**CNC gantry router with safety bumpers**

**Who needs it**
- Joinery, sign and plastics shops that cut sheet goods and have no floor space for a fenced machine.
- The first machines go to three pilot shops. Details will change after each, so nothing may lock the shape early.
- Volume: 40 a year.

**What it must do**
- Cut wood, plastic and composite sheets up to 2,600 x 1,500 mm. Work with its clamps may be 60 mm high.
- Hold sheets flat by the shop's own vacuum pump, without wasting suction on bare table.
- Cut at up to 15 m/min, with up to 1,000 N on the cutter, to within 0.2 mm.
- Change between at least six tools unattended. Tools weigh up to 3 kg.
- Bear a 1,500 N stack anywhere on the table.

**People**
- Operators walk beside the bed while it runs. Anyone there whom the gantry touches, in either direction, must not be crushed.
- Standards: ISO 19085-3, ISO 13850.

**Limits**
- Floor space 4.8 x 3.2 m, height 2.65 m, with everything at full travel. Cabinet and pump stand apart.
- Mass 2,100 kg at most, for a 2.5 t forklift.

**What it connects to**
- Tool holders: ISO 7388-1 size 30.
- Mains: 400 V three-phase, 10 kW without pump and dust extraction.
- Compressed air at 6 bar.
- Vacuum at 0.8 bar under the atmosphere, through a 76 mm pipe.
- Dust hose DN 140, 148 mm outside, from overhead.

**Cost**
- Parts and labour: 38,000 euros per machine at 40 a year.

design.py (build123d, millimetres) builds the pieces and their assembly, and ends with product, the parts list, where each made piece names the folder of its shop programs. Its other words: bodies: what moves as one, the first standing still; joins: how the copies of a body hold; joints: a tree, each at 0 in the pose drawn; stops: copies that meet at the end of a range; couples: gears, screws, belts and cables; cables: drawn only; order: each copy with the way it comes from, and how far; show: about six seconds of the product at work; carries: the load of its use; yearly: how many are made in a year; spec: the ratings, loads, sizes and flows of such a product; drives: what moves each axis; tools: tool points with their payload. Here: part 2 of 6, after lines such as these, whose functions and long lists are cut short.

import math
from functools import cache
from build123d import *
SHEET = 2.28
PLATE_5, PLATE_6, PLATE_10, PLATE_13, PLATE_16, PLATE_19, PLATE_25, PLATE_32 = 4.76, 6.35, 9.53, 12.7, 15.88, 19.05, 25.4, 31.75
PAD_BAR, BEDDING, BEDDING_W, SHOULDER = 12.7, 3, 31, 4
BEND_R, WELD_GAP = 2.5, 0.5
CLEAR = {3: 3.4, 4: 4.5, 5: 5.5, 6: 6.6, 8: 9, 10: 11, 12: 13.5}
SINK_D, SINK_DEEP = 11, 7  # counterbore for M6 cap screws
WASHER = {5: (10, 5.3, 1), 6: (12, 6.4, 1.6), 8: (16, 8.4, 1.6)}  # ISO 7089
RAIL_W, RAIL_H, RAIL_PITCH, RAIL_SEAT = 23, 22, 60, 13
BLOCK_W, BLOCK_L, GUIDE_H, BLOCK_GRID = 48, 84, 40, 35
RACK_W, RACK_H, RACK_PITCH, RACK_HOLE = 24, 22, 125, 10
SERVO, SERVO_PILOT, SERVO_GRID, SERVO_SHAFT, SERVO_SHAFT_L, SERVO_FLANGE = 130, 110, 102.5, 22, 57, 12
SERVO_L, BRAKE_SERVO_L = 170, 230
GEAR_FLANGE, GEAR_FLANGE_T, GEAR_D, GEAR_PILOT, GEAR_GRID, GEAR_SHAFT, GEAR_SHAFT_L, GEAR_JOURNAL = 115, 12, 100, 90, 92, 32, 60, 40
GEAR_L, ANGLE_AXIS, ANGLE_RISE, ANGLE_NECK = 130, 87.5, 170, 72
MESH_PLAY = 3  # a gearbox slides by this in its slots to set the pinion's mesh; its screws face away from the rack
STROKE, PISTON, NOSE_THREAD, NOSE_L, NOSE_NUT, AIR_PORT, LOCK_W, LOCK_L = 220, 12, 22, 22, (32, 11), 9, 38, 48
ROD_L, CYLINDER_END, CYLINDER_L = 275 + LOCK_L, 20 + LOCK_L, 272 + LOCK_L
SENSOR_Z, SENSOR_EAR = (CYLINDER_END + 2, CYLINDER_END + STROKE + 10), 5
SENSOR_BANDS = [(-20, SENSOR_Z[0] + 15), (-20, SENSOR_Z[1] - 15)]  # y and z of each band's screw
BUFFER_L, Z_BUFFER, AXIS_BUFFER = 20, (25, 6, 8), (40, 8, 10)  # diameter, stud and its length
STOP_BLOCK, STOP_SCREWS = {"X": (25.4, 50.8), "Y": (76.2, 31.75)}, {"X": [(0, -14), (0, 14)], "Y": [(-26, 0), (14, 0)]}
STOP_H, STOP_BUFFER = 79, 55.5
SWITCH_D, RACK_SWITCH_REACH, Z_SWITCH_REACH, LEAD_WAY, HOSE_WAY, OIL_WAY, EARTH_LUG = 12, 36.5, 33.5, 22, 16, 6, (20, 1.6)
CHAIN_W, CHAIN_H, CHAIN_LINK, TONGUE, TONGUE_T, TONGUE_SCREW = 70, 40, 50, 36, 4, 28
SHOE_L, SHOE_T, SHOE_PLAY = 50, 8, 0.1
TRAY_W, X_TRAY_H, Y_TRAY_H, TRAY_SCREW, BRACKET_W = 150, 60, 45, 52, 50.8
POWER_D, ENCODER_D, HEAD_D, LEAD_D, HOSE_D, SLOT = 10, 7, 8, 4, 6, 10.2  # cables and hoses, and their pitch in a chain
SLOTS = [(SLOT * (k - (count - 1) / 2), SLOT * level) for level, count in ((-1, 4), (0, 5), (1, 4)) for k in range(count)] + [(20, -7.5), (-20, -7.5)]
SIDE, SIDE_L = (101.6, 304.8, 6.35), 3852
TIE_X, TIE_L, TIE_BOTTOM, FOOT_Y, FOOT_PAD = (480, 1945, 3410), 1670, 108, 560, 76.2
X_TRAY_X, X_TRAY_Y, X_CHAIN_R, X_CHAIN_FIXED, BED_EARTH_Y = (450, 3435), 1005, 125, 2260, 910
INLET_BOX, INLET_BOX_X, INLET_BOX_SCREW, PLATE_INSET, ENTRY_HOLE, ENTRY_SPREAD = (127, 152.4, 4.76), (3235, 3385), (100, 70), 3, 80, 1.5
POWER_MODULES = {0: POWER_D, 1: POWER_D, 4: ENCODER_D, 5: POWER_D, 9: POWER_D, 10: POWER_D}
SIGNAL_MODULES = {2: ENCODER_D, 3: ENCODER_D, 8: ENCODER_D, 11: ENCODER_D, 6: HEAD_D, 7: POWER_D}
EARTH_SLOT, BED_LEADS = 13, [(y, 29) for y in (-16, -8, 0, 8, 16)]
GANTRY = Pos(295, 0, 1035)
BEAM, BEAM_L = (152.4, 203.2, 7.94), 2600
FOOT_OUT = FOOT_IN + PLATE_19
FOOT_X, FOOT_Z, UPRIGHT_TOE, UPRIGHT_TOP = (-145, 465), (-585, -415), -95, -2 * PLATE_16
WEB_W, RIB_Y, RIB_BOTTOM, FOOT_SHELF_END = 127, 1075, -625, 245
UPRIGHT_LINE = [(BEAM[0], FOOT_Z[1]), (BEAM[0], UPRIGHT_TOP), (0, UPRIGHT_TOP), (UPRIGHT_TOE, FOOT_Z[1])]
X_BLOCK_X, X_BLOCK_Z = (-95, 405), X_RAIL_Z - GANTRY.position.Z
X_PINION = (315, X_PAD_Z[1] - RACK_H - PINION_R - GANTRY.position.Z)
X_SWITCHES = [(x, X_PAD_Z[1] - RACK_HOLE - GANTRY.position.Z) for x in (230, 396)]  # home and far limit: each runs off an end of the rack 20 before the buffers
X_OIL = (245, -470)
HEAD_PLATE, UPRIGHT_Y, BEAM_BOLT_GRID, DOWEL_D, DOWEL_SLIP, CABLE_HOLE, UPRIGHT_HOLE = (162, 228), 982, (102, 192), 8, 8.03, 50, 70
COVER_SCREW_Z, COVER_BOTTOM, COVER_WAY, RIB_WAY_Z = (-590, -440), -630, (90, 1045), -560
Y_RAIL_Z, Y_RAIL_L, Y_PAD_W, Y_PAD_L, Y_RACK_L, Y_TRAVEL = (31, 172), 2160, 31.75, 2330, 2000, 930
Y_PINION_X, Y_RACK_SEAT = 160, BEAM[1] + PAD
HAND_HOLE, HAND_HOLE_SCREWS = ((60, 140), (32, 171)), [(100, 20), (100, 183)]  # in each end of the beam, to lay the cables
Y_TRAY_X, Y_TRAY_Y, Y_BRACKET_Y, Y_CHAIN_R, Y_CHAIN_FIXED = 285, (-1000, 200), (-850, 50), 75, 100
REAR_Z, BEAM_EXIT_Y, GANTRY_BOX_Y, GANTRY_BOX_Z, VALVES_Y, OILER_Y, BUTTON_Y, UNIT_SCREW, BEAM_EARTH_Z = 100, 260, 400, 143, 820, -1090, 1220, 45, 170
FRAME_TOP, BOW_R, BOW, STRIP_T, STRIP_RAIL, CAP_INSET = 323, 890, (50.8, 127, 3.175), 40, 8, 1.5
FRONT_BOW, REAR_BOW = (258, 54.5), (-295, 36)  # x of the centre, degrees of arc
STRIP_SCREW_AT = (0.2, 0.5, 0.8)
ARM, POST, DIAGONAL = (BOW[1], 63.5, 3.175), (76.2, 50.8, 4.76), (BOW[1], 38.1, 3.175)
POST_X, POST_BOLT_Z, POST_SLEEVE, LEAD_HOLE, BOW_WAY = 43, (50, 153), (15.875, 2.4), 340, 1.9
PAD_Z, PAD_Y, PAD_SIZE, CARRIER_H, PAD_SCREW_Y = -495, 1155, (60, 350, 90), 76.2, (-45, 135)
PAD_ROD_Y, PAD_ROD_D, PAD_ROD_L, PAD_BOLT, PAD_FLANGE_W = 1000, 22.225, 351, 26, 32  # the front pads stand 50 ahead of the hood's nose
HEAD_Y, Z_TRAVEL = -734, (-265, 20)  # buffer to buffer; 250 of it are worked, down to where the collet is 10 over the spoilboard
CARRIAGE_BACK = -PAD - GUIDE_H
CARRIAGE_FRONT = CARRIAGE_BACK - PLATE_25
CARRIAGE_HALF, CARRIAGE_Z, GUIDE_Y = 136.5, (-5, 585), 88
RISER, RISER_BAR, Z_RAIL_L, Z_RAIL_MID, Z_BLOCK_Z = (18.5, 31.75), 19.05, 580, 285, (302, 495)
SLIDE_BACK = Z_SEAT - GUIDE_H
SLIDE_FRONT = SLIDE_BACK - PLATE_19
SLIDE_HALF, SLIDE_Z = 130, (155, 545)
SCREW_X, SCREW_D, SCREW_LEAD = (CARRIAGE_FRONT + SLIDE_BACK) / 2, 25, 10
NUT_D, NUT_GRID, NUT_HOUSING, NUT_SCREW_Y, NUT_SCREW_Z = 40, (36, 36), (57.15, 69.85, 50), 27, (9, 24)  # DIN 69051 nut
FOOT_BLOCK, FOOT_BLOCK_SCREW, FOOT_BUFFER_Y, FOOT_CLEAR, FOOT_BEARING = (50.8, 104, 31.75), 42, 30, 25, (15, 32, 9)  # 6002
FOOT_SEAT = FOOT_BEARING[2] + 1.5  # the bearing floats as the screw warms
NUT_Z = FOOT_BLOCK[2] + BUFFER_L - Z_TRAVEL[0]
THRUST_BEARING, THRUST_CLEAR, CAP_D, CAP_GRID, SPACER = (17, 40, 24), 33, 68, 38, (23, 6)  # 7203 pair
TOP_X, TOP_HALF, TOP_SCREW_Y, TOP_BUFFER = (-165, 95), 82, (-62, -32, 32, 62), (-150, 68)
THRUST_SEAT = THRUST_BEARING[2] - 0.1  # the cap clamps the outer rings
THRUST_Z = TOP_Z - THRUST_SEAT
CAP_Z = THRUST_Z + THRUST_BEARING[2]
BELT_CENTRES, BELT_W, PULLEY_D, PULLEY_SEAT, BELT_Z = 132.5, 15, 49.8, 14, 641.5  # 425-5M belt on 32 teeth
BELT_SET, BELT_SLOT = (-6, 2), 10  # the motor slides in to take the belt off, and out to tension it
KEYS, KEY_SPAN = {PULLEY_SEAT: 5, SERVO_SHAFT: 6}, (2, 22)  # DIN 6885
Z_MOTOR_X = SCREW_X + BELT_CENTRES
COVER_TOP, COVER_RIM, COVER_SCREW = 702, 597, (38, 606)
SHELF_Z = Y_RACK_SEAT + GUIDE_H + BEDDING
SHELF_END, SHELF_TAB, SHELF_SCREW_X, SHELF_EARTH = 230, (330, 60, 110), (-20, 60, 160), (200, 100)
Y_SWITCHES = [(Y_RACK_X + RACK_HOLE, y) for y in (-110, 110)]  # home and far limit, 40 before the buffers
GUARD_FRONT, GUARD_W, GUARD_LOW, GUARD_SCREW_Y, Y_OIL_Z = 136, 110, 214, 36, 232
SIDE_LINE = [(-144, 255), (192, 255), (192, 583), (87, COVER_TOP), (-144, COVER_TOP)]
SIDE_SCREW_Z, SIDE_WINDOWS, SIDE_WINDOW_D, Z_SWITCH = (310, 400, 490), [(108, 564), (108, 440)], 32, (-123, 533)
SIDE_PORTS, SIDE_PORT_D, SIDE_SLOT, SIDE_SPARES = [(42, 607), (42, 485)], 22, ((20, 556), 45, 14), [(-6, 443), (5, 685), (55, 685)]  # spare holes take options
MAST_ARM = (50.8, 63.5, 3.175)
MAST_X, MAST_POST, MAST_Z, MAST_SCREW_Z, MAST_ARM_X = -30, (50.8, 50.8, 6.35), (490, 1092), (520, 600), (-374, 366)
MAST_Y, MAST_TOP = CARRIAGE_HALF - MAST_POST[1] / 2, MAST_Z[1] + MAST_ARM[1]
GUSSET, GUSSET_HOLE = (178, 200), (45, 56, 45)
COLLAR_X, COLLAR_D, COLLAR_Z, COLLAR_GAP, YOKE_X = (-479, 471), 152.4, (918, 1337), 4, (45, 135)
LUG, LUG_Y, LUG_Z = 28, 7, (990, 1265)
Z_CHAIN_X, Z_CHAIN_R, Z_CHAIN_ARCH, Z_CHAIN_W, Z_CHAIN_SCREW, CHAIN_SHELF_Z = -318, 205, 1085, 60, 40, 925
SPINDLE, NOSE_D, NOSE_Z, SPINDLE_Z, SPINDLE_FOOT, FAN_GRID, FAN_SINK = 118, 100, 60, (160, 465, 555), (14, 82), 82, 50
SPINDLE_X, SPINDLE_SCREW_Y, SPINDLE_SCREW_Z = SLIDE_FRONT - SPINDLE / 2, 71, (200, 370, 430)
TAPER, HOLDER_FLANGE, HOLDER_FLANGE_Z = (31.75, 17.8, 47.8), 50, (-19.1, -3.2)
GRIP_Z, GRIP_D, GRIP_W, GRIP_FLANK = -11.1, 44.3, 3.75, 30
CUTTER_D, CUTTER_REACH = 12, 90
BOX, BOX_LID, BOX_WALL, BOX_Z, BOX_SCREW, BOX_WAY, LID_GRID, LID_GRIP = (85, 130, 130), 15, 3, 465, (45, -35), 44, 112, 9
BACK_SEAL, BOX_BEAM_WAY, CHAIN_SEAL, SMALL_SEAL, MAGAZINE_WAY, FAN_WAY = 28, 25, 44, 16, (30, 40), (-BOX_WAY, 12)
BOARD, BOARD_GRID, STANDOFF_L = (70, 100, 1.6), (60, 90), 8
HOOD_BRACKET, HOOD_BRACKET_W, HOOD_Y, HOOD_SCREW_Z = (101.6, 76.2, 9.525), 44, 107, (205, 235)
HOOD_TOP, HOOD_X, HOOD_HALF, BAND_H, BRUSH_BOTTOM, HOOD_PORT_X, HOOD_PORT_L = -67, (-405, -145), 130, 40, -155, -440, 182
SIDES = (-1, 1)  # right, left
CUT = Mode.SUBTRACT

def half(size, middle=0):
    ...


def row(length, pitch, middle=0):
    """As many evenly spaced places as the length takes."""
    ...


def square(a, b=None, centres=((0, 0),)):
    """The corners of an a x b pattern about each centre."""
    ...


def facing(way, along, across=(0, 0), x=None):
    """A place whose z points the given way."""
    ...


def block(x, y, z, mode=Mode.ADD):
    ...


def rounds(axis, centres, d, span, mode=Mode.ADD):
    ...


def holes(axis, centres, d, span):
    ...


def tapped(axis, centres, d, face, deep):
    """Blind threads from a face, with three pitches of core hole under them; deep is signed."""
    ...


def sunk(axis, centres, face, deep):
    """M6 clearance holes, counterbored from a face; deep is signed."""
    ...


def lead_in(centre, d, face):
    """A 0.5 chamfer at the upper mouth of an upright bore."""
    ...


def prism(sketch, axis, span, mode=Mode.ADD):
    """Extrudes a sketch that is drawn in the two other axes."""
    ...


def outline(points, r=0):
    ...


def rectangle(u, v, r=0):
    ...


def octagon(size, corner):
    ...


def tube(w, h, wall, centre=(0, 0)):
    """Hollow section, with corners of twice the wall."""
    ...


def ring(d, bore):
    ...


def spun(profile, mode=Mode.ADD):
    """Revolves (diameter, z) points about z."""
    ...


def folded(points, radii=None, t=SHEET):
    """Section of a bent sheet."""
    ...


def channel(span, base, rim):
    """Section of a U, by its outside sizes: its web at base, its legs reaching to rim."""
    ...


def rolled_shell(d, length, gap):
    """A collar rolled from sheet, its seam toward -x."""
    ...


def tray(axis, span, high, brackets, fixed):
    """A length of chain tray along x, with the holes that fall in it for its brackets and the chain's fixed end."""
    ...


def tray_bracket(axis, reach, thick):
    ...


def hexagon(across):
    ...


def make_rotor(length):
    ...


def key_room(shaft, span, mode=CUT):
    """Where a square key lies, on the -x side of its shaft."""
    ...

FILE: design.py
@cache
def make_z_rotor():
    with BuildPart() as p:
        add(make_rotor(BRAKE_SERVO_L))
        key_room(SERVO_SHAFT, [z + CARRIAGE_Z[1] - BELT_Z for z in KEY_SPAN])
    return p.part


@cache
def make_stop_block(axis):
    """The buffer is on its +x face."""
    (long, wide), (_, stud, deep) = STOP_BLOCK[axis], AXIS_BUFFER
    with BuildPart() as p:
        block(half(long), half(wide), (0, STOP_H))
        holes("Z", STOP_SCREWS[axis], CLEAR[10], (0, STOP_H))
        tapped("X", [(0, STOP_BUFFER)], stud, long / 2, -deep - 2)
    return p.part


@cache
def make_buffer(d, stud, deep):
    with BuildPart() as p:
        spun([(0, -deep), (stud, -deep), (stud, 0), (d, 0), (d, BUFFER_L - 2), (d - 4, BUFFER_L), (0, BUFFER_L)])
    return p.part


@cache
def make_switch(reach):
    with BuildPart() as p:
        rounds("Z", [(0, 0)], SWITCH_D, (-reach, 14))
        prism(hexagon(17), "Z", (0, 4))
    return p.part


@cache
def make_cylinder():
    with BuildPart() as p:
        spun([(0, -NOSE_L), (NOSE_THREAD, -NOSE_L), (NOSE_THREAD, 0), (28, 0), (28, LOCK_L + 18), (26.5, LOCK_L + 18), (26.5, CYLINDER_L - 18), (28, CYLINDER_L - 18), (28, CYLINDER_L), (0, CYLINDER_L)])
        prism(octagon(LOCK_W, 4), "Z", (0, LOCK_L))
        holes("Z", [(0, 0)], 25, (CYLINDER_END, CYLINDER_END + STROKE + PISTON))
        holes("Z", [(0, 0)], 10.1, (-NOSE_L, CYLINDER_END))
    return p.part


@cache
def make_hood_sensor():
    """Reads the piston's magnet along the whole stroke; two slit bands are screwed shut round the barrel"""
    with BuildPart() as p:
        block(half(12), (11, 25), SENSOR_Z)
        for y, z in SENSOR_BANDS:
            rounds("Z", [(0, 0)], 30, half(10, z))
            block(half(2 * SENSOR_EAR), (y - 5, 0), half(10, z))
        holes("Z", [(0, 0)], 26.5, (0, CYLINDER_L))
        block(half(2), (-30, 0), SENSOR_Z, CUT)
        holes("X", SENSOR_BANDS, CLEAR[3], (-SENSOR_EAR, 0))
        holes("X", SENSOR_BANDS, 3, (0, SENSOR_EAR))
    return p.part


@cache
def make_nose_nut():
    with BuildPart() as p:
        prism(hexagon(NOSE_NUT[0]), "Z", (0, NOSE_NUT[1]))
        holes("Z", [(0, 0)], NOSE_THREAD, (0, NOSE_NUT[1]))
    return p.part


GROMMETS = {  # hole and wall
    "Bed grommet": (HOSE_WAY, SIDE[2]), "Rib grommet": (CABLE_HOLE, PLATE_13), "Upright grommet": (UPRIGHT_HOLE, PLATE_6),
    "Cover grommet": (LEAD_WAY, SHEET), "Beam grommet": (CABLE_HOLE, BEAM[2]), "Side grommet": (SIDE_WINDOW_D, PLATE_10),
}


@cache
def make_grommet(hole, wall):
    with BuildPart() as p:
        spun([(hole - 2, -wall), (hole + 0.2, -wall), (hole + 0.2, 0), (hole + 6, 0), (hole + 6, 2), (hole - 2, 2)])
    return p.part


def entry_way(slot):
    return SLOTS[slot][0] * ENTRY_SPREAD, SLOTS[slot][1] * ENTRY_SPREAD


def box_way(side, k):
    """Where the k-th lead passes a seal in the back of the gantry's box."""
    turn = math.radians(45 * (k - 3))
    return side * 9.5 * math.cos(turn), 9.5 * math.sin(turn)


SPINDLE_WAY, HEAD_WAY, HOOD_WAYS = (4, -4), (4, 11), [(-9, -11, HOSE_D), (-9, 0, HOSE_D), (-9, 11, LEAD_D)]  # through the head's box, from the chain's middle
SEALS = {  # hole, wall, and each cable's place and diameter
    "Inlet seal": (ENTRY_HOLE, PLATE_5, [(y, -z, d) for (y, z), d in [*((entry_way(slot), d) for slot, d in {**POWER_MODULES, **SIGNAL_MODULES, EARTH_SLOT: LEAD_D}.items()), *((way, LEAD_D) for way in BED_LEADS)]]),
    "Right box seal": (BACK_SEAL, BOX_WALL, [(*box_way(-1, k), LEAD_D) for k in range(7)]),
    "Left box seal": (BACK_SEAL, BOX_WALL, [(*box_way(1, k), LEAD_D) for k in range(4)] + [(0, 0, POWER_D)]),
    "Magazine seal": (SMALL_SEAL, BOX_WALL, [(s * 3, 0, LEAD_D) for s in SIDES]),
    "Upper head seal": (CHAIN_SEAL, BOX_WALL, [(x, -y, d) for x, y, d in ((*SPINDLE_WAY, POWER_D), (*HEAD_WAY, HEAD_D), *HOOD_WAYS)]),
    "Lower head seal": (CHAIN_SEAL, BOX_WALL, [(*SPINDLE_WAY, POWER_D), (*HEAD_WAY, LEAD_D), *HOOD_WAYS]),
    "Fan seal": (SMALL_SEAL, BOX_WALL, [(0, 0, LEAD_D)]),
}


@cache
def make_seal(name):
    """A cable entry whose membrane closes on each cable."""
    hole, wall, ways = SEALS[name]
    with BuildPart() as p:
        spun([(0, -wall), (hole + 0.2, -wall), (hole + 0.2, 0), (hole + 6, 0), (hole + 6, 2), (0, 2)])
        for x, y, d in ways:
            holes("Z", [(x, y)], d, (-wall, 2))
    return p.part


@cache
def make_earth_lug():
    reach, thick = EARTH_LUG
    with BuildPart() as p:
        prism(ring(*WASHER[6][:2]), "Z", (0, thick))
        block((4, reach), half(5), (0, thick))
        rounds("X", [(0, 3.5)], 6, (reach / 2, reach))
    return p.part


@cache
def make_piston_rod():
    with BuildPart() as p:
        spun([(0, PISTON), (24.9, PISTON), (24.9, 0), (10, 0), (10, -ROD_L - 18), (0, -ROD_L - 18)])
        prism(hexagon(16), "Z", (-ROD_L, -ROD_L + 5))  # jam nut
    return p.part


def chain(runs, r, width):
    """A cable chain: two runs along +x from a half circle about the origin, the first at -y."""
    arc = round(math.pi * r / CHAIN_LINK)
    links = [Pos((k + 0.5) * CHAIN_LINK, s * r) for s, run in zip(SIDES, runs) for k in range(int(run // CHAIN_LINK))]
    links += [Rot(0, 0, 180 * (k + 0.5) / arc) * Pos(0, r) for k in range(arc)]
    prism(u_band(runs, r - CHAIN_H / 2, r + CHAIN_H / 2), "Z", half(width))
    prism(u_band(runs, r - CHAIN_H / 2 + 4, r + CHAIN_H / 2 - 4), "Z", half(width - 14), CUT)
    with Locations(*links):
        Box(CHAIN_LINK * 0.4, CHAIN_H + 6, width - 14, mode=CUT)
    with Locations(*[link * Pos(0, 0, s * width / 2) for link in links for s in SIDES]):
        Cylinder(7, 3, mode=CUT)


def lying_chain(runs, r):
    floor = (-r - CHAIN_H / 2, -r - CHAIN_H / 2 + TONGUE_T)
    with BuildPart() as p:
        chain(runs, r, CHAIN_W)
        block((runs[0], runs[0] + TONGUE), floor, half(CHAIN_W))
        holes("Y", [(runs[0] + TONGUE / 2, s * TONGUE_SCREW) for s in SIDES], CLEAR[5], floor)
    return p.part


def u_band(runs, inner, outer):
    with BuildSketch() as s:
        with BuildLine():
            for r in (inner, outer):
                Line((runs[0], -r), (0, -r))
                ThreePointArc((0, -r), (-r, 0), (0, r))
                Line((0, r), (runs[1], r))
            for side, run in zip(SIDES, runs):
                Line((run, side * inner), (run, side * outer))
        make_face()
    return s.sketch


X_CHAIN_BEND, X_CHAIN_Z, X_CHAIN_END = 700, TIE_BOTTOM + SHEET + CHAIN_H / 2 + X_CHAIN_R, FOOT_X[1] + SHOE_L / 2 + 1
X_CHAIN_TOP = X_CHAIN_Z + X_CHAIN_R + CHAIN_H / 2 + SHOE_PLAY + SHOE_T - GANTRY.position.Z
Y_CHAIN_BEND, Y_CHAIN_Z, Y_CHAIN_END = -767, SHELF_Z - SHOE_T - SHOE_PLAY - CHAIN_H / 2 - Y_CHAIN_R, 85
Y_TRAY_Z = Y_CHAIN_Z - Y_CHAIN_R - CHAIN_H / 2 - SHEET
SHOE_HOLES = [(0, s * TONGUE_SCREW) for s in SIDES]


@cache
def make_x_chain():
    return lying_chain((X_CHAIN_FIXED - X_CHAIN_BEND, GANTRY.position.X + X_CHAIN_END + 10 - X_CHAIN_BEND), X_CHAIN_R)


@cache
def make_y_chain():
    return lying_chain((Y_CHAIN_FIXED - Y_CHAIN_BEND, HEAD_Y + Y_CHAIN_END + 10 - Y_CHAIN_BEND), Y_CHAIN_R)


@cache
def make_chain_shoe():
    """The moving end bracket of a lying chain; it hangs from z = 0."""
    with BuildPart() as p:
        block(half(SHOE_L), half(CHAIN_W + 8), (-SHOE_T - CHAIN_H, 0))
        block(half(SHOE_L), half(CHAIN_W + 2 * SHOE_PLAY), (-SHOE_T - CHAIN_H, -SHOE_T), CUT)
        holes("Z", SHOE_HOLES, 5, (-SHOE_T, 0))
    return p.part


@cache
def make_z_chain():
    fixed, moving = Z_CHAIN_ARCH - CHAIN_SHELF_Z, Z_CHAIN_ARCH - BOX_Z - BOX[2] / 2 - Z_TRAVEL[1] - 2
    with BuildPart() as p:
        chain((moving, fixed), Z_CHAIN_R, Z_CHAIN_W)
        for s in SIDES:
            block((fixed - TONGUE_T, fixed), half(CHAIN_H, Z_CHAIN_R), (s * Z_CHAIN_W / 2, s * (Z_CHAIN_SCREW + 8)))
        holes("X", [(Z_CHAIN_R, s * Z_CHAIN_SCREW) for s in SIDES], CLEAR[5], (fixed - TONGUE_T, fixed))
    return p.part


@cache
def make_z_chain_shoe():
    with BuildPart() as p:
        block(half(CHAIN_H + 6), half(Z_CHAIN_W + 6), (0, SHOE_L))
        block(half(CHAIN_H + 6), half(2 * Z_CHAIN_SCREW + 16), (0, TONGUE_T))
        block(half(CHAIN_H + 2 * SHOE_PLAY), half(Z_CHAIN_W + 2 * SHOE_PLAY), (0, SHOE_L), CUT)
        holes("Z", [(0, s * Z_CHAIN_SCREW) for s in SIDES], CLEAR[5], (0, TONGUE_T))
    return p.part


# ---------------------------------------------------------------- gantry

X_BLOCK_HOLES = square(BLOCK_GRID, centres=[(x, X_BLOCK_Z) for x in X_BLOCK_X])
BEAM_BOLTS, BEAM_DOWELS = square(*BEAM_BOLT_GRID), [(0, y) for y in half(BEAM_BOLT_GRID[1])]
RIB_X = (FOOT_X[0] + PLATE_13 / 2, FOOT_X[1] - PLATE_13 / 2)
MOTOR_LEAD_Z = X_PINION[1] + ANGLE_RISE + SERVO_L - 35
Y_STOP_Y = Y_TRAVEL + CARRIAGE_HALF + BUFFER_L + STOP_BLOCK["Y"][0] / 2
UNIT_Y = (VALVES_Y, OILER_Y, -BUTTON_Y, BUTTON_Y)


@cache
def make_foot_plate():
    (x0, x1), (z0, z1), through = FOOT_X, FOOT_Z, half(PLATE_19)
    with BuildPart() as p:
        prism(outline([(x0, z0), (x1, z0), (x1, z1), *UPRIGHT_LINE, (x0, z1)]), "Y", through)
        holes("Y", [X_PINION], GEAR_PILOT + MESH_PLAY, through)
        holes("Y", square(GEAR_GRID, centres=[X_PINION]), 8, through)
        holes("Y", X_BLOCK_HOLES, CLEAR[6], through)
        holes("Y", X_SWITCHES, SWITCH_D, through)
        holes("Y", [X_OIL], OIL_WAY, through)
    return p.part


@cache
def make_upright_skin():
    with BuildPart() as p:
        prism(outline(UPRIGHT_LINE), "Y", half(PLATE_6))
    return p.part


WEB_LEAN = math.degrees(math.atan2(-UPRIGHT_TOE, UPRIGHT_TOP - FOOT_Z[1]))
WEB_L = (UPRIGHT_TOP - FOOT_Z[1]) / math.cos(math.radians(WEB_LEAN))


@cache
def make_front_web():
    shift = PLATE_6 * math.tan(math.radians(WEB_LEAN))
    with BuildPart() as p:
        prism(outline([(0, 0), (PLATE_6, shift), (PLATE_6, WEB_L + shift), (0, WEB_L)]), "Y", half(WEB_W))
    return p.part


@cache
def make_rear_web():
    with BuildPart() as p:
        block((-PLATE_6, 0), half(WEB_W), (0, UPRIGHT_TOP - FOOT_Z[1]))
        holes("X", [(0, MOTOR_LEAD_Z - FOOT_Z[1])], UPRIGHT_HOLE, (-PLATE_6, 0))  # motor leads
    return p.part


@cache
def make_foot_shelf():
    with BuildPart() as p:
        block((FOOT_X[0] + PLATE_13, FOOT_SHELF_END), half(RIB_Y - FOOT_OUT), (-PLATE_6, 0))
        holes("Z", [(BEAM[0] / 2, 0)], UPRIGHT_HOLE, (-PLATE_6, 0))  # cable way
    return p.part


@cache
def make_foot_rib():
    through = half(PLATE_13)
    with BuildPart() as p:
        block(through, (FOOT_OUT, RIB_Y), (RIB_BOTTOM, FOOT_Z[1]))
        holes("X", [(PAD_ROD_Y, PAD_Z + s * PAD_BOLT) for s in SIDES], CLEAR[8], through)
        holes("X", [(X_TRAY_Y, RIB_WAY_Z)], CABLE_HOLE, through)  # cable way
        tapped("Y", [(0, z) for z in COVER_SCREW_Z], 6, RIB_Y, -12)
    return p.part


@cache
def make_drive_cover():
    out, length = RIB_Y + SHEET, FOOT_X[1] - FOOT_X[0]
    with BuildPart() as p:
        prism(folded([(FOOT_OUT + 3, COVER_BOTTOM), (out, COVER_BOTTOM), (out, FOOT_Z[1])]), "X", half(length))
        holes("Y", [(x, z) for x in half(length - PLATE_13) for z in COVER_SCREW_Z], CLEAR[6], (RIB_Y, out))
        holes("Z", [(s * COVER_WAY[0], COVER_WAY[1]) for s in SIDES], LEAD_WAY, (COVER_BOTTOM, COVER_BOTTOM + SHEET))  # bumper leads
    return p.part


@cache
def make_chain_foot():
    """Carries the moving end of the X chain"""
    with BuildPart() as p:
        block(half(SHOE_L + 2), half(CHAIN_W + 20), (0, PLATE_13))
        holes("Z", SHOE_HOLES, CLEAR[5], (0, PLATE_13))
    return p.part


def joint_plate(bolt_d, dowel_d):
    """The dowel holes are drilled and reamed after welding, with the beam bolted on its uprights."""
    with BuildPart() as p:
        prism(rectangle(half(HEAD_PLATE[0]), half(HEAD_PLATE[1]), 6), "Z", (0, PLATE_16))
        holes("Z", BEAM_BOLTS, bolt_d, (0, PLATE_16))
        holes("Z", BEAM_DOWELS, dowel_d, (0, PLATE_16))
        holes("Z", [(0, 0)], CABLE_HOLE + 10, (0, PLATE_16))
    return p.part


@cache
def make_upright_head():
    return joint_plate(CLEAR[12], DOWEL_D)


@cache
def make_beam_foot():
    return joint_plate(12, DOWEL_SLIP)


@cache
def make_beam():
    rear = (BEAM[0] - BEAM[2], BEAM[0])
    with BuildPart() as p:
        prism(tube(*BEAM, (BEAM[0] / 2, BEAM[1] / 2)), "Y", half(BEAM_L))
        holes("Z", [(BEAM[0] / 2, s * UPRIGHT_Y) for s in SIDES], CABLE_HOLE, (0, BEAM[2]))
        holes("X", [(BEAM_EXIT_Y, REAR_Z)], CABLE_HOLE, rear)
        holes("X", [(y, REAR_Z) for y in UNIT_Y], LEAD_WAY, rear)
        holes("X", [(y, GANTRY_BOX_Z) for y in half(2 * BOX_WAY, GANTRY_BOX_Y)], BOX_BEAM_WAY, rear)
        holes("X", [(y, REAR_Z + s * UNIT_SCREW) for y in UNIT_Y for s in SIDES], 5, rear)
        holes("X", [(GANTRY_BOX_Y + s * BOX_SCREW[0], GANTRY_BOX_Z + BOX_SCREW[1]) for s in SIDES], 6, rear)
        holes("X", [(BEAM_EXIT_Y, BEAM_EARTH_Z)], 6, rear)  # earth
    return p.part


@cache
def make_beam_end():
    with BuildPart() as p:
        prism(rectangle((0, BEAM[0]), (0, BEAM[1]), 2 * BEAM[2]), "Y", half(PLATE_13))
        holes("Y", [(POST_X, z) for z in POST_BOLT_Z], 10, half(PLATE_13))
        prism(rectangle(*HAND_HOLE, 12), "Y", half(PLATE_13), CUT)
        holes("Y", HAND_HOLE_SCREWS, 5, half(PLATE_13))
    return p.part


@cache
def make_end_cover():
    with BuildPart() as p:
        prism(rectangle((0, BEAM[0]), (0, BEAM[1]), 2 * BEAM[2]), "Y", half(SHEET))
        holes("Y", [(POST_X, z) for z in POST_BOLT_Z], CLEAR[10], half(SHEET))
        holes("Y", HAND_HOLE_SCREWS, CLEAR[5], half(SHEET))
    return p.part


def pad_bar(length, places):
    with BuildPart() as p:
        block(half(length), half(Y_PAD_W), (0, PAD_BAR))
        holes("Z", places, 6, (0, PAD_BAR))
    return p.part


@cache
def make_y_rail_pad():
    with BuildPart() as p:
        add(pad_bar(Y_PAD_L, [(x, 0) for x in row(Y_RAIL_L, RAIL_PITCH)]))
        holes("Z", [(s * (Y_STOP_Y - dx), 0) for s in SIDES for dx, _ in STOP_SCREWS["Y"]], 10, (0, PAD_BAR))
    return p.part


@cache
def make_y_rack_pad():
    return pad_bar(Y_RACK_L, [(x, 0) for x in row(Y_RACK_L, RACK_PITCH)])


@cache
def make_y_tray():
    return tray("Y", Y_TRAY_Y, Y_TRAY_H, Y_BRACKET_Y, Y_CHAIN_FIXED)


@cache
def make_y_tray_bracket():
    return tray_bracket("Y", Y_TRAY_X - BEAM[0], PLATE_10)


def unit_foot(width):
    """The foot of a unit on the back of the beam; z = 0 on the beam, y upward."""
    block(half(width), half(2 * UNIT_SCREW + 16), (0, 4))
    holes("Z", [(0, s * UNIT_SCREW) for s in SIDES], CLEAR[5], (0, 4))


@cache
def make_stop_button():
    with BuildPart() as p:
        unit_foot(30)
        prism(rectangle(half(68), half(68), 6), "Z", (0, 52))
        spun([(0, 52), (22, 52), (22, 68), (40, 70), (40, 78), (26, 84), (0, 84)])
    return p.part


@cache
def make_valve_island():
    with BuildPart() as p:
        unit_foot(120)
        block(half(120), half(66), (4, 26))
        for x in row(120, 24):
            block(half(20, x), half(66), (26, 56))
    return p.part


@cache
def make_oil_pump():
    with BuildPart() as p:
        unit_foot(90)
        block(half(100), (-5, 34), (4, 90))
        rounds("Y", [(0, 50)], 76, (-36, -5))
    return p.part


BOX_DEEP, BOX_HOLES = BOX[0] - BOX_LID, [(s * BOX_SCREW[0], BOX_SCREW[1]) for s in SIDES]
BOX_BACK = SPINDLE_X - SPINDLE / 2
BOX_ENTRY = BOX_BACK - Z_CHAIN_X


def box_shell(span, hollow):
    """Walls and corner pillars of a die-cast enclosure or its lid."""
    prism(rectangle(half(BOX[1]), half(BOX[2]), 8), "Z", span)
    prism(rectangle(half(BOX[1] - 2 * BOX_WALL), half(BOX[2] - 2 * BOX_WALL), 8 - BOX_WALL), "Z", hollow, CUT)
    rounds("Z", square(LID_GRID), 14, span)


@cache
def enclosure():
    """Back at z = 0, open toward +z; y is up. Screws through its walls are set with sealant."""
    with BuildPart() as p:
        box_shell((0, BOX_DEEP), (BOX_WALL, BOX_DEEP))
        rounds("Z", square(*BOARD_GRID), 7, (0, STANDOFF_L))
        holes("Z", square(*BOARD_GRID), 3, (STANDOFF_L - 6, STANDOFF_L))
        holes("Z", square(LID_GRID), 4, (BOX_DEEP - 14, BOX_DEEP))
        holes("Z", BOX_HOLES, CLEAR[6], (0, BOX_WALL))
    return p.part


@cache
def make_gantry_box():
    with BuildPart() as p:
        add(enclosure())
        holes("Z", [(s * BOX_WAY, 0) for s in SIDES], BACK_SEAL, (0, BOX_WALL))
        holes("Y", [MAGAZINE_WAY], SMALL_SEAL, (-BOX[2] / 2, 0))
    return p.part


@cache
def make_head_box():
    """The Z chain ends on its top, and its cables pass through."""
    with BuildPart() as p:
        add(enclosure())
        holes("Y", [(0, BOX_ENTRY)], CHAIN_SEAL, half(BOX[2]))
        holes("Y", [(s * Z_CHAIN_SCREW, BOX_ENTRY) for s in SIDES], CLEAR[5], (0, BOX[2] / 2))
        holes("Z", [FAN_WAY], SMALL_SEAL, (0, BOX_WALL))
    return p.part


@cache
def make_box_lid():
    with BuildPart() as p:
        box_shell((BOX_DEEP, BOX[0]), (BOX_DEEP, BOX[0] - BOX_WALL))
        holes("Z", square(LID_GRID), CLEAR[4], (BOX_DEEP, BOX[0]))
        holes("Z", square(LID_GRID), 8, (BOX_DEEP + LID_GRIP, BOX[0]))
    return p.part


@cache
def make_io_board():
    with BuildPart() as p:
        prism(rectangle(half(BOARD[0]), half(BOARD[1])), "Z", (0, BOARD[2]))
        holes("Z", square(*BOARD_GRID), 3.2, (0, BOARD[2]))
    return p.part


# ---------------------------------------------------------------- bumpers

BOW_IN = BOW_R - BOW[0]


def bow_point(bow, way, r, degrees):
    """(x, z) on a bow; way is -1 in front and 1 behind."""
    return bow[0] + way * r * math.cos(math.radians(degrees)), FRAME_TOP - r * math.sin(math.radians(degrees))


def meet(start, direction, bow, way):
    """Where a line meets the inner face of a bow."""
    offset = start - Vector(bow[0], FRAME_TOP)
    along = offset.dot(direction)
    return start + direction * (-along + way * math.sqrt(along ** 2 - offset.length ** 2 + BOW_IN ** 2))


DIAGONAL_FOOT, DIAGONAL_HEAD = (Vector(bow_point(bow, way, BOW_IN, bow[1] - 0.4)) for bow, way in ((FRONT_BOW, -1), (REAR_BOW, 1)))
DIAGONAL_WAY = (DIAGONAL_HEAD - DIAGONAL_FOOT).normalized()
DIAGONAL_RISE = math.degrees(math.atan2(DIAGONAL_WAY.Y, DIAGONAL_WAY.X))
DIAGONAL_TOP = DIAGONAL_FOOT + Vector(-DIAGONAL_WAY.Y, DIAGONAL_WAY.X) * DIAGONAL[1]


def bow_place(r, degrees):
    """On a bow that starts on +x and curves toward +y; z points to its centre."""
    return Rot(0, 0, degrees) * facing("-X", r)


def bow_tube(degrees):
    with BuildPart() as p:
        revolve(Plane.XZ * tube(*BOW, (BOW_R - BOW[0] / 2, 0)), Axis.Z, degrees)
        for r, d in ((BOW_R, CLEAR[6]), (BOW_IN, SINK_D)):  # the screws go in through the inner wall
            with Locations(*[bow_place(r, share * degrees) for share in STRIP_SCREW_AT]):
                Cylinder(d / 2, 4 * BOW[2], mode=CUT)
        with Locations(bow_place(BOW_R - BOW[0] / 2, degrees - BOW_WAY)):
            Cylinder(6, BOW[0] + 2, mode=CUT)  # the strip's lead
    return p.part


def sensing_strip(degrees):
    with BuildSketch(Plane.XZ) as section:
        with Locations((BOW_R + STRIP_T / 2, 0)):
            Rectangle(STRIP_T, BOW[1] - 2)
        fillet(section.vertices().group_by(Axis.X)[-1], 16)
    with BuildPart() as p:
        revolve(section.sketch, Axis.Z, degrees)
        with Locations(*[bow_place(BOW_R, share * degrees) for share in STRIP_SCREW_AT]):
            Cylinder(3, 2 * STRIP_RAIL, mode=CUT)
    return p.part


@cache
def make_front_bow():
    return bow_tube(FRONT_BOW[1])


@cache
def make_rear_bow():
    return bow_tube(REAR_BOW[1])


@cache
def make_front_strip():
    return sensing_strip(FRONT_BOW[1])


@cache
def make_rear_strip():
    return sensing_strip(REAR_BOW[1])


@cache
def make_bow_cap():
    with BuildPart() as p:
        prism(rectangle(half(BOW[0] - 2 * CAP_INSET), half(BOW[1] - 2 * CAP_INSET), 5), "Z", (0, SHEET))
    return p.part


@cache
def make_bumper_arm():
    """z = 0 at the frame's top; the ends are mitred to the bows."""
    ends = [meet(Vector(0, FRAME_TOP - drop), Vector(1, 0), bow, way) for bow, way, drop in ((FRONT_BOW, -1, 0), (FRONT_BOW, -1, ARM[1]), (REAR_BOW, 1, ARM[1]), (REAR_BOW, 1, 0))]
    with BuildPart() as p:
        prism(tube(*ARM, (0, -ARM[1] / 2)), "X", half(2 * BOW_R))
        prism(outline([(e.X, e.Y - FRAME_TOP) for e in ends]), "Y", half(BOW[1]), Mode.INTERSECT)
        holes("Z", [(POST_X, 0)], 8, (-ARM[1], -ARM[1] / 2))  # vent
    return p.part


@cache
def make_bumper_diagonal():
    """Along x from the lower front corner."""
    front, rear = ((meet(DIAGONAL_TOP, DIAGONAL_WAY, bow, way) - DIAGONAL_FOOT).dot(DIAGONAL_WAY) for bow, way in ((FRONT_BOW, -1), (REAR_BOW, 1)))
    length = (DIAGONAL_HEAD - DIAGONAL_FOOT).length
    with BuildPart() as p:
        prism(tube(*DIAGONAL, (0, DIAGONAL[1] / 2)), "X", (front - 10, rear + 10))
        prism(outline([(0, 0), (length, 0), (rear, DIAGONAL[1]), (front, DIAGONAL[1])]), "Y", half(BOW[1]), Mode.INTERSECT)
        holes("Z", [(LEAD_HOLE, 0)], 16, (0, DIAGONAL[1] / 2))  # the strips' lead comes out here
    return p.part


@cache
def make_bumper_post():
    foot = [(x, DIAGONAL_TOP.Y + (x + POST_X - DIAGONAL_TOP.X) * DIAGONAL_WAY.Y / DIAGONAL_WAY.X) for x in half(2 * POST[0])]
    with BuildPart() as p:
        prism(tube(*POST), "Z", (foot[0][1], FRAME_TOP - ARM[1]))
        prism(outline([*foot, (foot[1][0], foot[0][1] - 1), (foot[0][0], foot[0][1] - 1)]), "Y", half(BOW[1]), CUT)
        holes("Y", [(0, z) for z in POST_BOLT_Z], round(POST_SLEEVE[0]), half(POST[1]))
    return p.part


@cache
def make_post_sleeve():
    """Keeps the bolt from crushing the post"""
    d, wall = POST_SLEEVE
    with BuildPart() as p:
        prism(ring(d, d - 2 * wall), "Z", half(POST[1]))
    return p.part


@cache
def make_pad_carrier():
    """x = 0 at the pad's middle, outward along +x."""
    with BuildPart() as p:
        prism(rectangle(half(PAD_SIZE[1] - 6), half(CARRIER_H), 6), "Z", half(PLATE_10))
        holes("Z", [(PAD_ROD_Y - PAD_Y, s * PAD_BOLT) for s in SIDES], 8, half(PLATE_10))
        holes("Z", [(x, 0) for x in PAD_SCREW_Y], CLEAR[6], half(PLATE_10))
    return p.part


@cache
def make_sensing_pad():
    with BuildPart() as p:
        block(half(PAD_SIZE[1]), half(PAD_SIZE[2]), (0, PAD_SIZE[0]))
        fillet(p.edges().filter_by(Axis.X).group_by(Axis.Z)[-1], 36)
        fillet([e for e in p.edges() if abs(e.center().X) > PAD_SIZE[1] / 2 - 1 and e.center().Z > 1], 8)
        holes("Z", [(s * x, 0) for x in PAD_SCREW_Y for s in SIDES], 6, (0, 12))
    return p.part


@cache
def make_pad_rod():
    with BuildPart() as p:
        rounds("Z", [(0, 0)], PAD_ROD_D, (0, PAD_ROD_L))
    return p.part


@cache
def make_rod_flange():
    with BuildPart() as p:
        prism(rectangle(half(PAD_FLANGE_W), half(CARRIER_H), 8), "Z", (0, PLATE_10))
        holes("Z", [(0, s * PAD_BOLT) for s in SIDES], CLEAR[8], (0, PLATE_10))
    return p.part


# ---------------------------------------------------------------- carriage

Y_BLOCK_AT = [(s * GUIDE_Y, z) for z in Y_RAIL_Z for s in SIDES]
Z_BLOCK_AT = [(s * GUIDE_Y, z) for s in SIDES for z in Z_BLOCK_Z]
Z_RAIL_HOLES = [(s * GUIDE_Y, z) for s in SIDES for z in row(Z_RAIL_L, RAIL_PITCH, Z_RAIL_MID)]
FOOT_BLOCK_HOLES = [(s * FOOT_BLOCK_SCREW, FOOT_BLOCK[2] / 2) for s in SIDES]
CARRIAGE_MID, SHELF_MID = CARRIAGE_BACK - PLATE_25 / 2, SHELF_Z + PLATE_19 / 2
SIDE_HOLES = [(CARRIAGE_MID, z) for z in SIDE_SCREW_Z] + [(x, SHELF_MID) for x in SHELF_SCREW_X]
Z_CHAIN_REAR = Z_CHAIN_X + 2 * Z_CHAIN_R


@cache
def make_carriage_plate():
    through = (CARRIAGE_FRONT, CARRIAGE_BACK)
    with BuildPart() as p:
        block(through, half(2 * CARRIAGE_HALF), CARRIAGE_Z)
        sunk("X", square(BLOCK_GRID, centres=Y_BLOCK_AT), CARRIAGE_FRONT, PLATE_25)
        holes("X", Z_RAIL_HOLES + FOOT_BLOCK_HOLES, 6, through)
        tapped("Z", [(CARRIAGE_MID, y) for y in TOP_SCREW_Y], 8, CARRIAGE_Z[1], -20)
        for s in SIDES:
            tapped("Y", SIDE_HOLES[:3], 8, s * CARRIAGE_HALF, -s * 18)
    return p.part


@cache
def make_side_plate():
    through = half(PLATE_10)
    with BuildPart() as p:
        prism(outline(SIDE_LINE, 8), "Y", through)
        holes("Y", SIDE_HOLES + [(MAST_X, z) for z in MAST_SCREW_Z] + SIDE_SPARES, CLEAR[8], through)
        holes("Y", SIDE_WINDOWS, SIDE_WINDOW_D, through)
        holes("Y", SIDE_PORTS, SIDE_PORT_D, through)
        with BuildSketch(mode=Mode.PRIVATE) as slot, Locations(SIDE_SLOT[0]):
            SlotOverall(*SIDE_SLOT[1:])
        prism(slot.sketch, "Y", through, CUT)
        holes("Y", [Z_SWITCH], SWITCH_D, through)
    return p.part


@cache
def make_motor_shelf():
    (tab, near, far), edge, through = SHELF_TAB, CARRIAGE_HALF, (0, PLATE_19)
    with BuildPart() as p:
        prism(outline([(CARRIAGE_BACK, -edge), (SHELF_END, -edge), (SHELF_END, near), (tab, near), (tab, far), (SHELF_END, far), (SHELF_END, edge), (CARRIAGE_BACK, edge)]), "Z", through)
        holes("Z", [(Y_PINION_X, 0)], GEAR_PILOT + MESH_PLAY, through)
        holes("Z", square(GEAR_GRID, centres=[(Y_PINION_X, 0)]), 8, through)
        holes("Z", Y_SWITCHES, SWITCH_D, through)
        holes("Z", [SHELF_EARTH], 6, through)
        tapped("X", [(s * GUARD_SCREW_Y, PLATE_19 / 2) for s in SIDES], 5, SHELF_END, -12)
        holes("Z", [(Y_TRAY_X + s * TONGUE_SCREW, Y_CHAIN_END) for s in SIDES], CLEAR[5], through)
        for s in SIDES:
            tapped("Y", [(x, PLATE_19 / 2) for x in SHELF_SCREW_X], 8, s * edge, -s * 18)
    return p.part


@cache
def make_pinion_guard():
    """Closes the Y pinion in from behind, below and both ends"""
    rear, corner = SHELF_END + SHEET, BEND_R + SHEET + 0.5
    with BuildPart() as p:
        prism(folded([(GUARD_FRONT, GUARD_LOW), (rear, GUARD_LOW), (rear, SHELF_Z + PLATE_19)]), "Y", half(GUARD_W - 2 * corner))
        prism(channel(half(GUARD_W), GUARD_LOW, SHELF_Z - 1), "X", (GUARD_FRONT, rear - corner))
        holes("X", [(s * GUARD_SCREW_Y, SHELF_MID) for s in SIDES], CLEAR[5], (SHELF_END, rear))
        holes("X", [(0, Y_OIL_Z)], OIL_WAY, (SHELF_END, rear))
    return p.part


@cache
def make_z_riser():
    with BuildPart() as p:
        block(half(Z_RAIL_L), half(RISER[1]), (0, RISER[0]))
        holes("Z", [(x, 0) for x in row(Z_RAIL_L, RAIL_PITCH)], CLEAR[6], (0, RISER[0]))
    return p.part

@cache
def make_foot_bearing_block():
    """z along the ball screw's axis."""
    base, top = CARRIAGE_FRONT - SCREW_X, FOOT_BLOCK[2]
    with BuildPart() as p:
        block((base - FOOT_BLOCK[0], base), half(FOOT_BLOCK[1]), (0, top))
        holes("Z", [(0, 0)], FOOT_CLEAR, (0, top))
        holes("Z", [(0, 0)], FOOT_BEARING[1], (top - FOOT_SEAT, top))
        lead_in((0, 0), FOOT_BEARING[1], top)
        holes("Z", [(0, s * FOOT_BUFFER_Y) for s in SIDES], 6, (0, top))
        holes("X", FOOT_BLOCK_HOLES, CLEAR[6], (base - FOOT_BLOCK[0], base))
    return p.part


BELT_SLIDE = BELT_SET[1] - BELT_SET[0]
MOTOR_SLOT = (Z_MOTOR_X + sum(BELT_SET) / 2, 0)


@cache
def make_top_plate():
    through, screw = (0, PLATE_32), (SCREW_X, 0)
    with BuildPart() as p:
        block(TOP_X, half(2 * TOP_HALF), through)
        holes("Z", [screw], THRUST_CLEAR, through)
        holes("Z", [screw], THRUST_BEARING[1], (PLATE_32 - THRUST_SEAT, PLATE_32))
        lead_in(screw, THRUST_BEARING[1], PLATE_32)
        with BuildSketch():
            with Locations(MOTOR_SLOT):
                SlotCenterToCenter(BELT_SLIDE, SERVO_PILOT + 0.1)
            with Locations(*square(SERVO_GRID, centres=[MOTOR_SLOT])):
                SlotCenterToCenter(BELT_SLIDE, BELT_SLOT)
        extrude(amount=PLATE_32, mode=CUT)
        holes("Z", [(CARRIAGE_MID, y) for y in TOP_SCREW_Y], CLEAR[8], through)
        holes("Z", [(TOP_BUFFER[0], s * TOP_BUFFER[1]) for s in SIDES], 6, through)
        tapped("Z", square(CAP_GRID, centres=[screw]), 5, PLATE_32, -14)
        for x, way in zip(TOP_X, (1, -1)):
            tapped("X", [(s * COVER_SCREW[0], COVER_SCREW[1] - CARRIAGE_Z[1]) for s in SIDES], 5, x, way * 10)
    return p.part


@cache
def make_bearing_cap():
    with BuildPart() as p:
        prism(ring(CAP_D, THRUST_CLEAR), "Z", (0, PLATE_5))
        holes("Z", square(CAP_GRID), CLEAR[5], (0, PLATE_5))
    return p.part


SPACER_BORE = THRUST_BEARING[0] + 0.03


@cache
def make_screw_spacer():
    with BuildPart() as p:
        prism(ring(SPACER[0], SPACER_BORE), "Z", (0, SPACER[1]))
    return p.part


@cache
def make_bearing_ring(outside, bore, width):
    with BuildPart() as p:
        prism(ring(outside, bore), "Z", (0, width))
    return p.part


LOCK_NUT_Z, LOCK_NUT_H = CAP_Z + SPACER[1], 7.6
SCREW_THREAD = (LOCK_NUT_Z - 2, LOCK_NUT_Z + 8.5)


@cache
def make_lock_nut():
    with BuildPart() as p:
        prism(ring(28, THRUST_BEARING[0]), "Z", (0, LOCK_NUT_H))
        with PolarLocations(14, 4):
            Box(4, 4, 2 * LOCK_NUT_H, mode=CUT)
    return p.part


@cache
def make_ball_screw():
    low, high = FOOT_BLOCK[2], THRUST_Z
    steps = [(FOOT_BEARING[0], low - 14, low), (20, low, low + 3), (SCREW_D, low + 3, high), (THRUST_BEARING[0], high, SCREW_THREAD[1]), (PULLEY_SEAT, SCREW_THREAD[1], BELT_Z + 25)]
    with BuildPart() as p:
        spun([(0, steps[0][1]), *[(d, z) for d, a, b in steps for z in (a, b)], (0, steps[-1][2])])
        key_room(PULLEY_SEAT, [BELT_Z + z for z in KEY_SPAN])
    return p.part


@cache
def make_ball_nut():
    top = NUT_HOUSING[2]
    with BuildPart() as p:
        rounds("Z", [(0, 0)], 62, (top, top + 12))
        block(half(48), half(70), (top, top + 12), Mode.INTERSECT)
        rounds("Z", [(0, 0)], NUT_D - 0.03, (0, top))
        holes("Z", [(0, 0)], SCREW_D + 0.1, (0, top + 12))
        holes("Z", square(*NUT_GRID), CLEAR[6], (top, top + 12))
    return p.part


@cache
def make_pulley(bore):
    """Teeth about z = 0, hub toward +z. Pulleys and belt are drawn smooth, at the teeth's tips"""
    with BuildPart() as p:
        spun([(bore, -10), (56, -10), (56, -8.5), (PULLEY_D, -8.5), (PULLEY_D, 8.5), (56, 8.5), (56, 10), (40, 10), (40, 22), (bore, 22)])
        holes("X", [(0, 16)], 5, (0, 20))
        key_room(bore, (-10, 22))
    return p.part


@cache
def make_z_belt():
    with BuildPart() as p:
        with BuildSketch():
            SlotCenterToCenter(BELT_CENTRES, PULLEY_D + 3.4)
            SlotCenterToCenter(BELT_CENTRES, PULLEY_D, mode=CUT)
        extrude(amount=BELT_W / 2, both=True)
    return p.part


@cache
def make_belt_cover():
    """z = 0 at its top."""
    ends, wide, rim = (TOP_X[0] - SHEET, TOP_X[1] + SHEET), TOP_HALF + 0.5 + SHEET, COVER_RIM - COVER_TOP
    corner = BEND_R + SHEET + 0.5
    with BuildPart() as p:
        prism(channel(ends, 0, rim), "Y", half(2 * (wide - corner)))
        prism(channel(half(2 * wide), 0, rim), "X", (ends[0] + corner, ends[1] - corner))
        for s in SIDES:
            block(ends, (s * wide, s * (wide - SHEET)), (rim, -corner - SHEET))
        holes("X", [(s * COVER_SCREW[0], COVER_SCREW[1] - COVER_TOP) for s in SIDES], CLEAR[5], ends)
    return p.part


@cache
def make_mast_post():
    with BuildPart() as p:
        prism(tube(*MAST_POST), "Z", (0, MAST_Z[1] - MAST_Z[0]))
        holes("Y", [(0, z - MAST_Z[0]) for z in MAST_SCREW_Z], 8, (0, MAST_POST[1]))
    return p.part


@cache
def make_mast_arm():
    with BuildPart() as p:
        prism(tube(*MAST_ARM, (0, MAST_ARM[1] / 2)), "X", MAST_ARM_X)
    return p.part


@cache
def make_gusset():
    (long, deep), (x, drop, d) = GUSSET, GUSSET_HOLE
    with BuildPart() as p:
        prism(outline([(0, 0), (long, 0), (long, -10), (10, -deep), (0, -deep)]), "Y", half(PLATE_5))
        holes("Y", [(x, -drop)], d, half(PLATE_5))
    return p.part


@cache
def make_collar_yoke():
    """The collar's axis is at the origin."""
    near, far = YOKE_X
    with BuildPart() as p:
        prism(outline([(near, -70), (100, -CARRIAGE_HALF), (far, -CARRIAGE_HALF), (far, CARRIAGE_HALF), (100, CARRIAGE_HALF), (near, 70)]), "Z", (0, PLATE_10))
        holes("Z", [(0, 0)], COLLAR_D, (0, PLATE_10))
    return p.part


@cache
def make_dust_collar():
    return rolled_shell(COLLAR_D, COLLAR_Z[1] - COLLAR_Z[0], COLLAR_GAP)


LUG_ROOT = math.sqrt((COLLAR_D / 2) ** 2 - (LUG_Y - PLATE_5 / 2) ** 2)


@cache
def make_collar_lug():
    with BuildPart() as p:
        prism(rectangle(half(LUG), half(LUG), 2), "Y", half(PLATE_5))
        holes("Y", [(0, 0)], CLEAR[6], half(PLATE_5))
    return p.part


@cache
def make_chain_shelf():
    root, end = MAST_X + MAST_POST[0] / 2, Z_CHAIN_REAR + 32
    with BuildPart() as p:
        prism(outline([(root, -MAST_Y - 5), (root + 20, -MAST_Y - 5), (end, -55), (end, 55), (root + 20, MAST_Y + 5), (root, MAST_Y + 5)]), "Z", (-PLATE_6, 0))
        prism(rectangle(half(CHAIN_H - 8, Z_CHAIN_REAR), half(Z_CHAIN_W - 14), 4), "Z", (-PLATE_6, 0), CUT)
        holes("Z", [(Z_CHAIN_REAR, s * Z_CHAIN_SCREW) for s in SIDES], 5, (-PLATE_6, 0))
    return p.part


# ---------------------------------------------------------------- slide, spindle and hood

NUT_HOLES = [(s * NUT_SCREW_Y, z) for s in SIDES for z in NUT_SCREW_Z]
SPINDLE_HOLES = [(s * SPINDLE_SCREW_Y, z) for s in SIDES for z in SPINDLE_SCREW_Z]
HOOD_BRACKET_HOLES = [(s * HOOD_Y, z) for s in SIDES for z in HOOD_SCREW_Z]
HOOD_UNDER = HOOD_TOP - PLATE_5


@cache
def make_slide_plate():
    through = (SLIDE_FRONT, SLIDE_BACK)
    with BuildPart() as p:
        block(through, half(2 * SLIDE_HALF), SLIDE_Z)
        sunk("X", square(BLOCK_GRID, centres=Z_BLOCK_AT) + [(y, NUT_Z + z) for y, z in NUT_HOLES], SLIDE_FRONT, PLATE_19)
        holes("X", SPINDLE_HOLES, 8, through)
        holes("X", HOOD_BRACKET_HOLES, 6, through)
    return p.part


@cache
def make_nut_housing():
    base, top = SLIDE_BACK - SCREW_X, NUT_HOUSING[2]
    with BuildPart() as p:
        block((base, base + NUT_HOUSING[0]), half(NUT_HOUSING[1]), (0, top))
        holes("Z", [(0, 0)], NUT_D, (0, top))
        lead_in((0, 0), NUT_D, top)
        tapped("Z", square(*NUT_GRID), 6, top, -15)
        tapped("X", NUT_HOLES, 6, base, 15)
    return p.part


@cache
def make_spindle_body():
    low, high, _ = SPINDLE_Z
    with BuildPart() as p:
        prism(octagon(SPINDLE, 8), "Z", (low, high))
        block((SPINDLE / 2 - SPINDLE_FOOT[0], SPINDLE / 2), half(2 * SPINDLE_FOOT[1]), (low + 10, high - 10))
        holes("X", SPINDLE_HOLES, CLEAR[8], (0, SPINDLE))
        holes("X", [(s * BOX_SCREW[0], BOX_Z + BOX_SCREW[1]) for s in SIDES], 6, (-SPINDLE / 2, -SPINDLE / 2 + 12))
        holes("Z", [(0, 0)], 60.1, (low, high))
        holes("Z", square(FAN_GRID), 5, (high - 12, high))
    return p.part


@cache
def make_spindle_nose():
    with BuildPart() as p:
        spun([(50.1, NOSE_Z + 3), (78, NOSE_Z + 3), (NOSE_D, NOSE_Z + 28), (NOSE_D, SPINDLE_Z[0]), (50.1, SPINDLE_Z[0])])
    return p.part


@cache
def make_spindle_fan():
    with BuildPart() as p:
        prism(octagon(SPINDLE - 4, 14), "Z", SPINDLE_Z[1:])
        holes("Z", [(0, 0)], 90, (SPINDLE_Z[2] - 4, SPINDLE_Z[2]))
        holes("Z", square(FAN_GRID), CLEAR[5], SPINDLE_Z[1:])
        holes("Z", square(FAN_GRID), 10, (SPINDLE_Z[2] - FAN_SINK, SPINDLE_Z[2]))
    return p.part


@cache
def make_spindle_terminal_box():
    with BuildPart() as p:
        prism(rectangle(half(88), (215, 350), 8), "X", (-SPINDLE / 2 - 44, -SPINDLE / 2))
    return p.part


@cache
def make_spindle_shaft():
    wide, narrow, long = TAPER
    with BuildPart() as p:
        spun([(wide, 0), (50, 0), (50, SPINDLE_Z[0] - NOSE_Z), (60, SPINDLE_Z[0] - NOSE_Z), (60, SPINDLE_Z[1] - NOSE_Z - 0.1), (0, SPINDLE_Z[1] - NOSE_Z - 0.1), (0, 73), (12, 73), (12, long + 1), (narrow, long + 1), (narrow, long)])
    return p.part


@cache
def make_tool_holder():
    (wide, narrow, long), (low, high), flange = TAPER, HOLDER_FLANGE_Z, HOLDER_FLANGE
    mouth = GRIP_W + (flange - GRIP_D) * math.tan(math.radians(GRIP_FLANK))
    groove = [(flange, GRIP_Z + mouth / 2), (GRIP_D, GRIP_Z + GRIP_W / 2), (GRIP_D, GRIP_Z - GRIP_W / 2), (flange, GRIP_Z - mouth / 2)]
    with BuildPart() as p:
        spun([(0, 72), (9, 72), (12, 69), (12, 66), (9, 63), (9, long), (narrow, long), (wide, 0), (wide, high), (flange, high), *groove, (flange, low),
              (40, low), (40, -28), (50, -28), (50, -47), (44, -50), (CUTTER_D, -50), (CUTTER_D, -20), (0, -20)])
    return p.part


@cache
def make_cutter():
    with BuildPart() as p:
        rounds("Z", [(0, 0)], CUTTER_D, (-CUTTER_REACH, -20))
        with PolarLocations(CUTTER_D / 2, 2), Locations((0, 0, 16 - CUTTER_REACH)):
            Cylinder(3.5, 32, mode=CUT)  # flutes
    return p.part
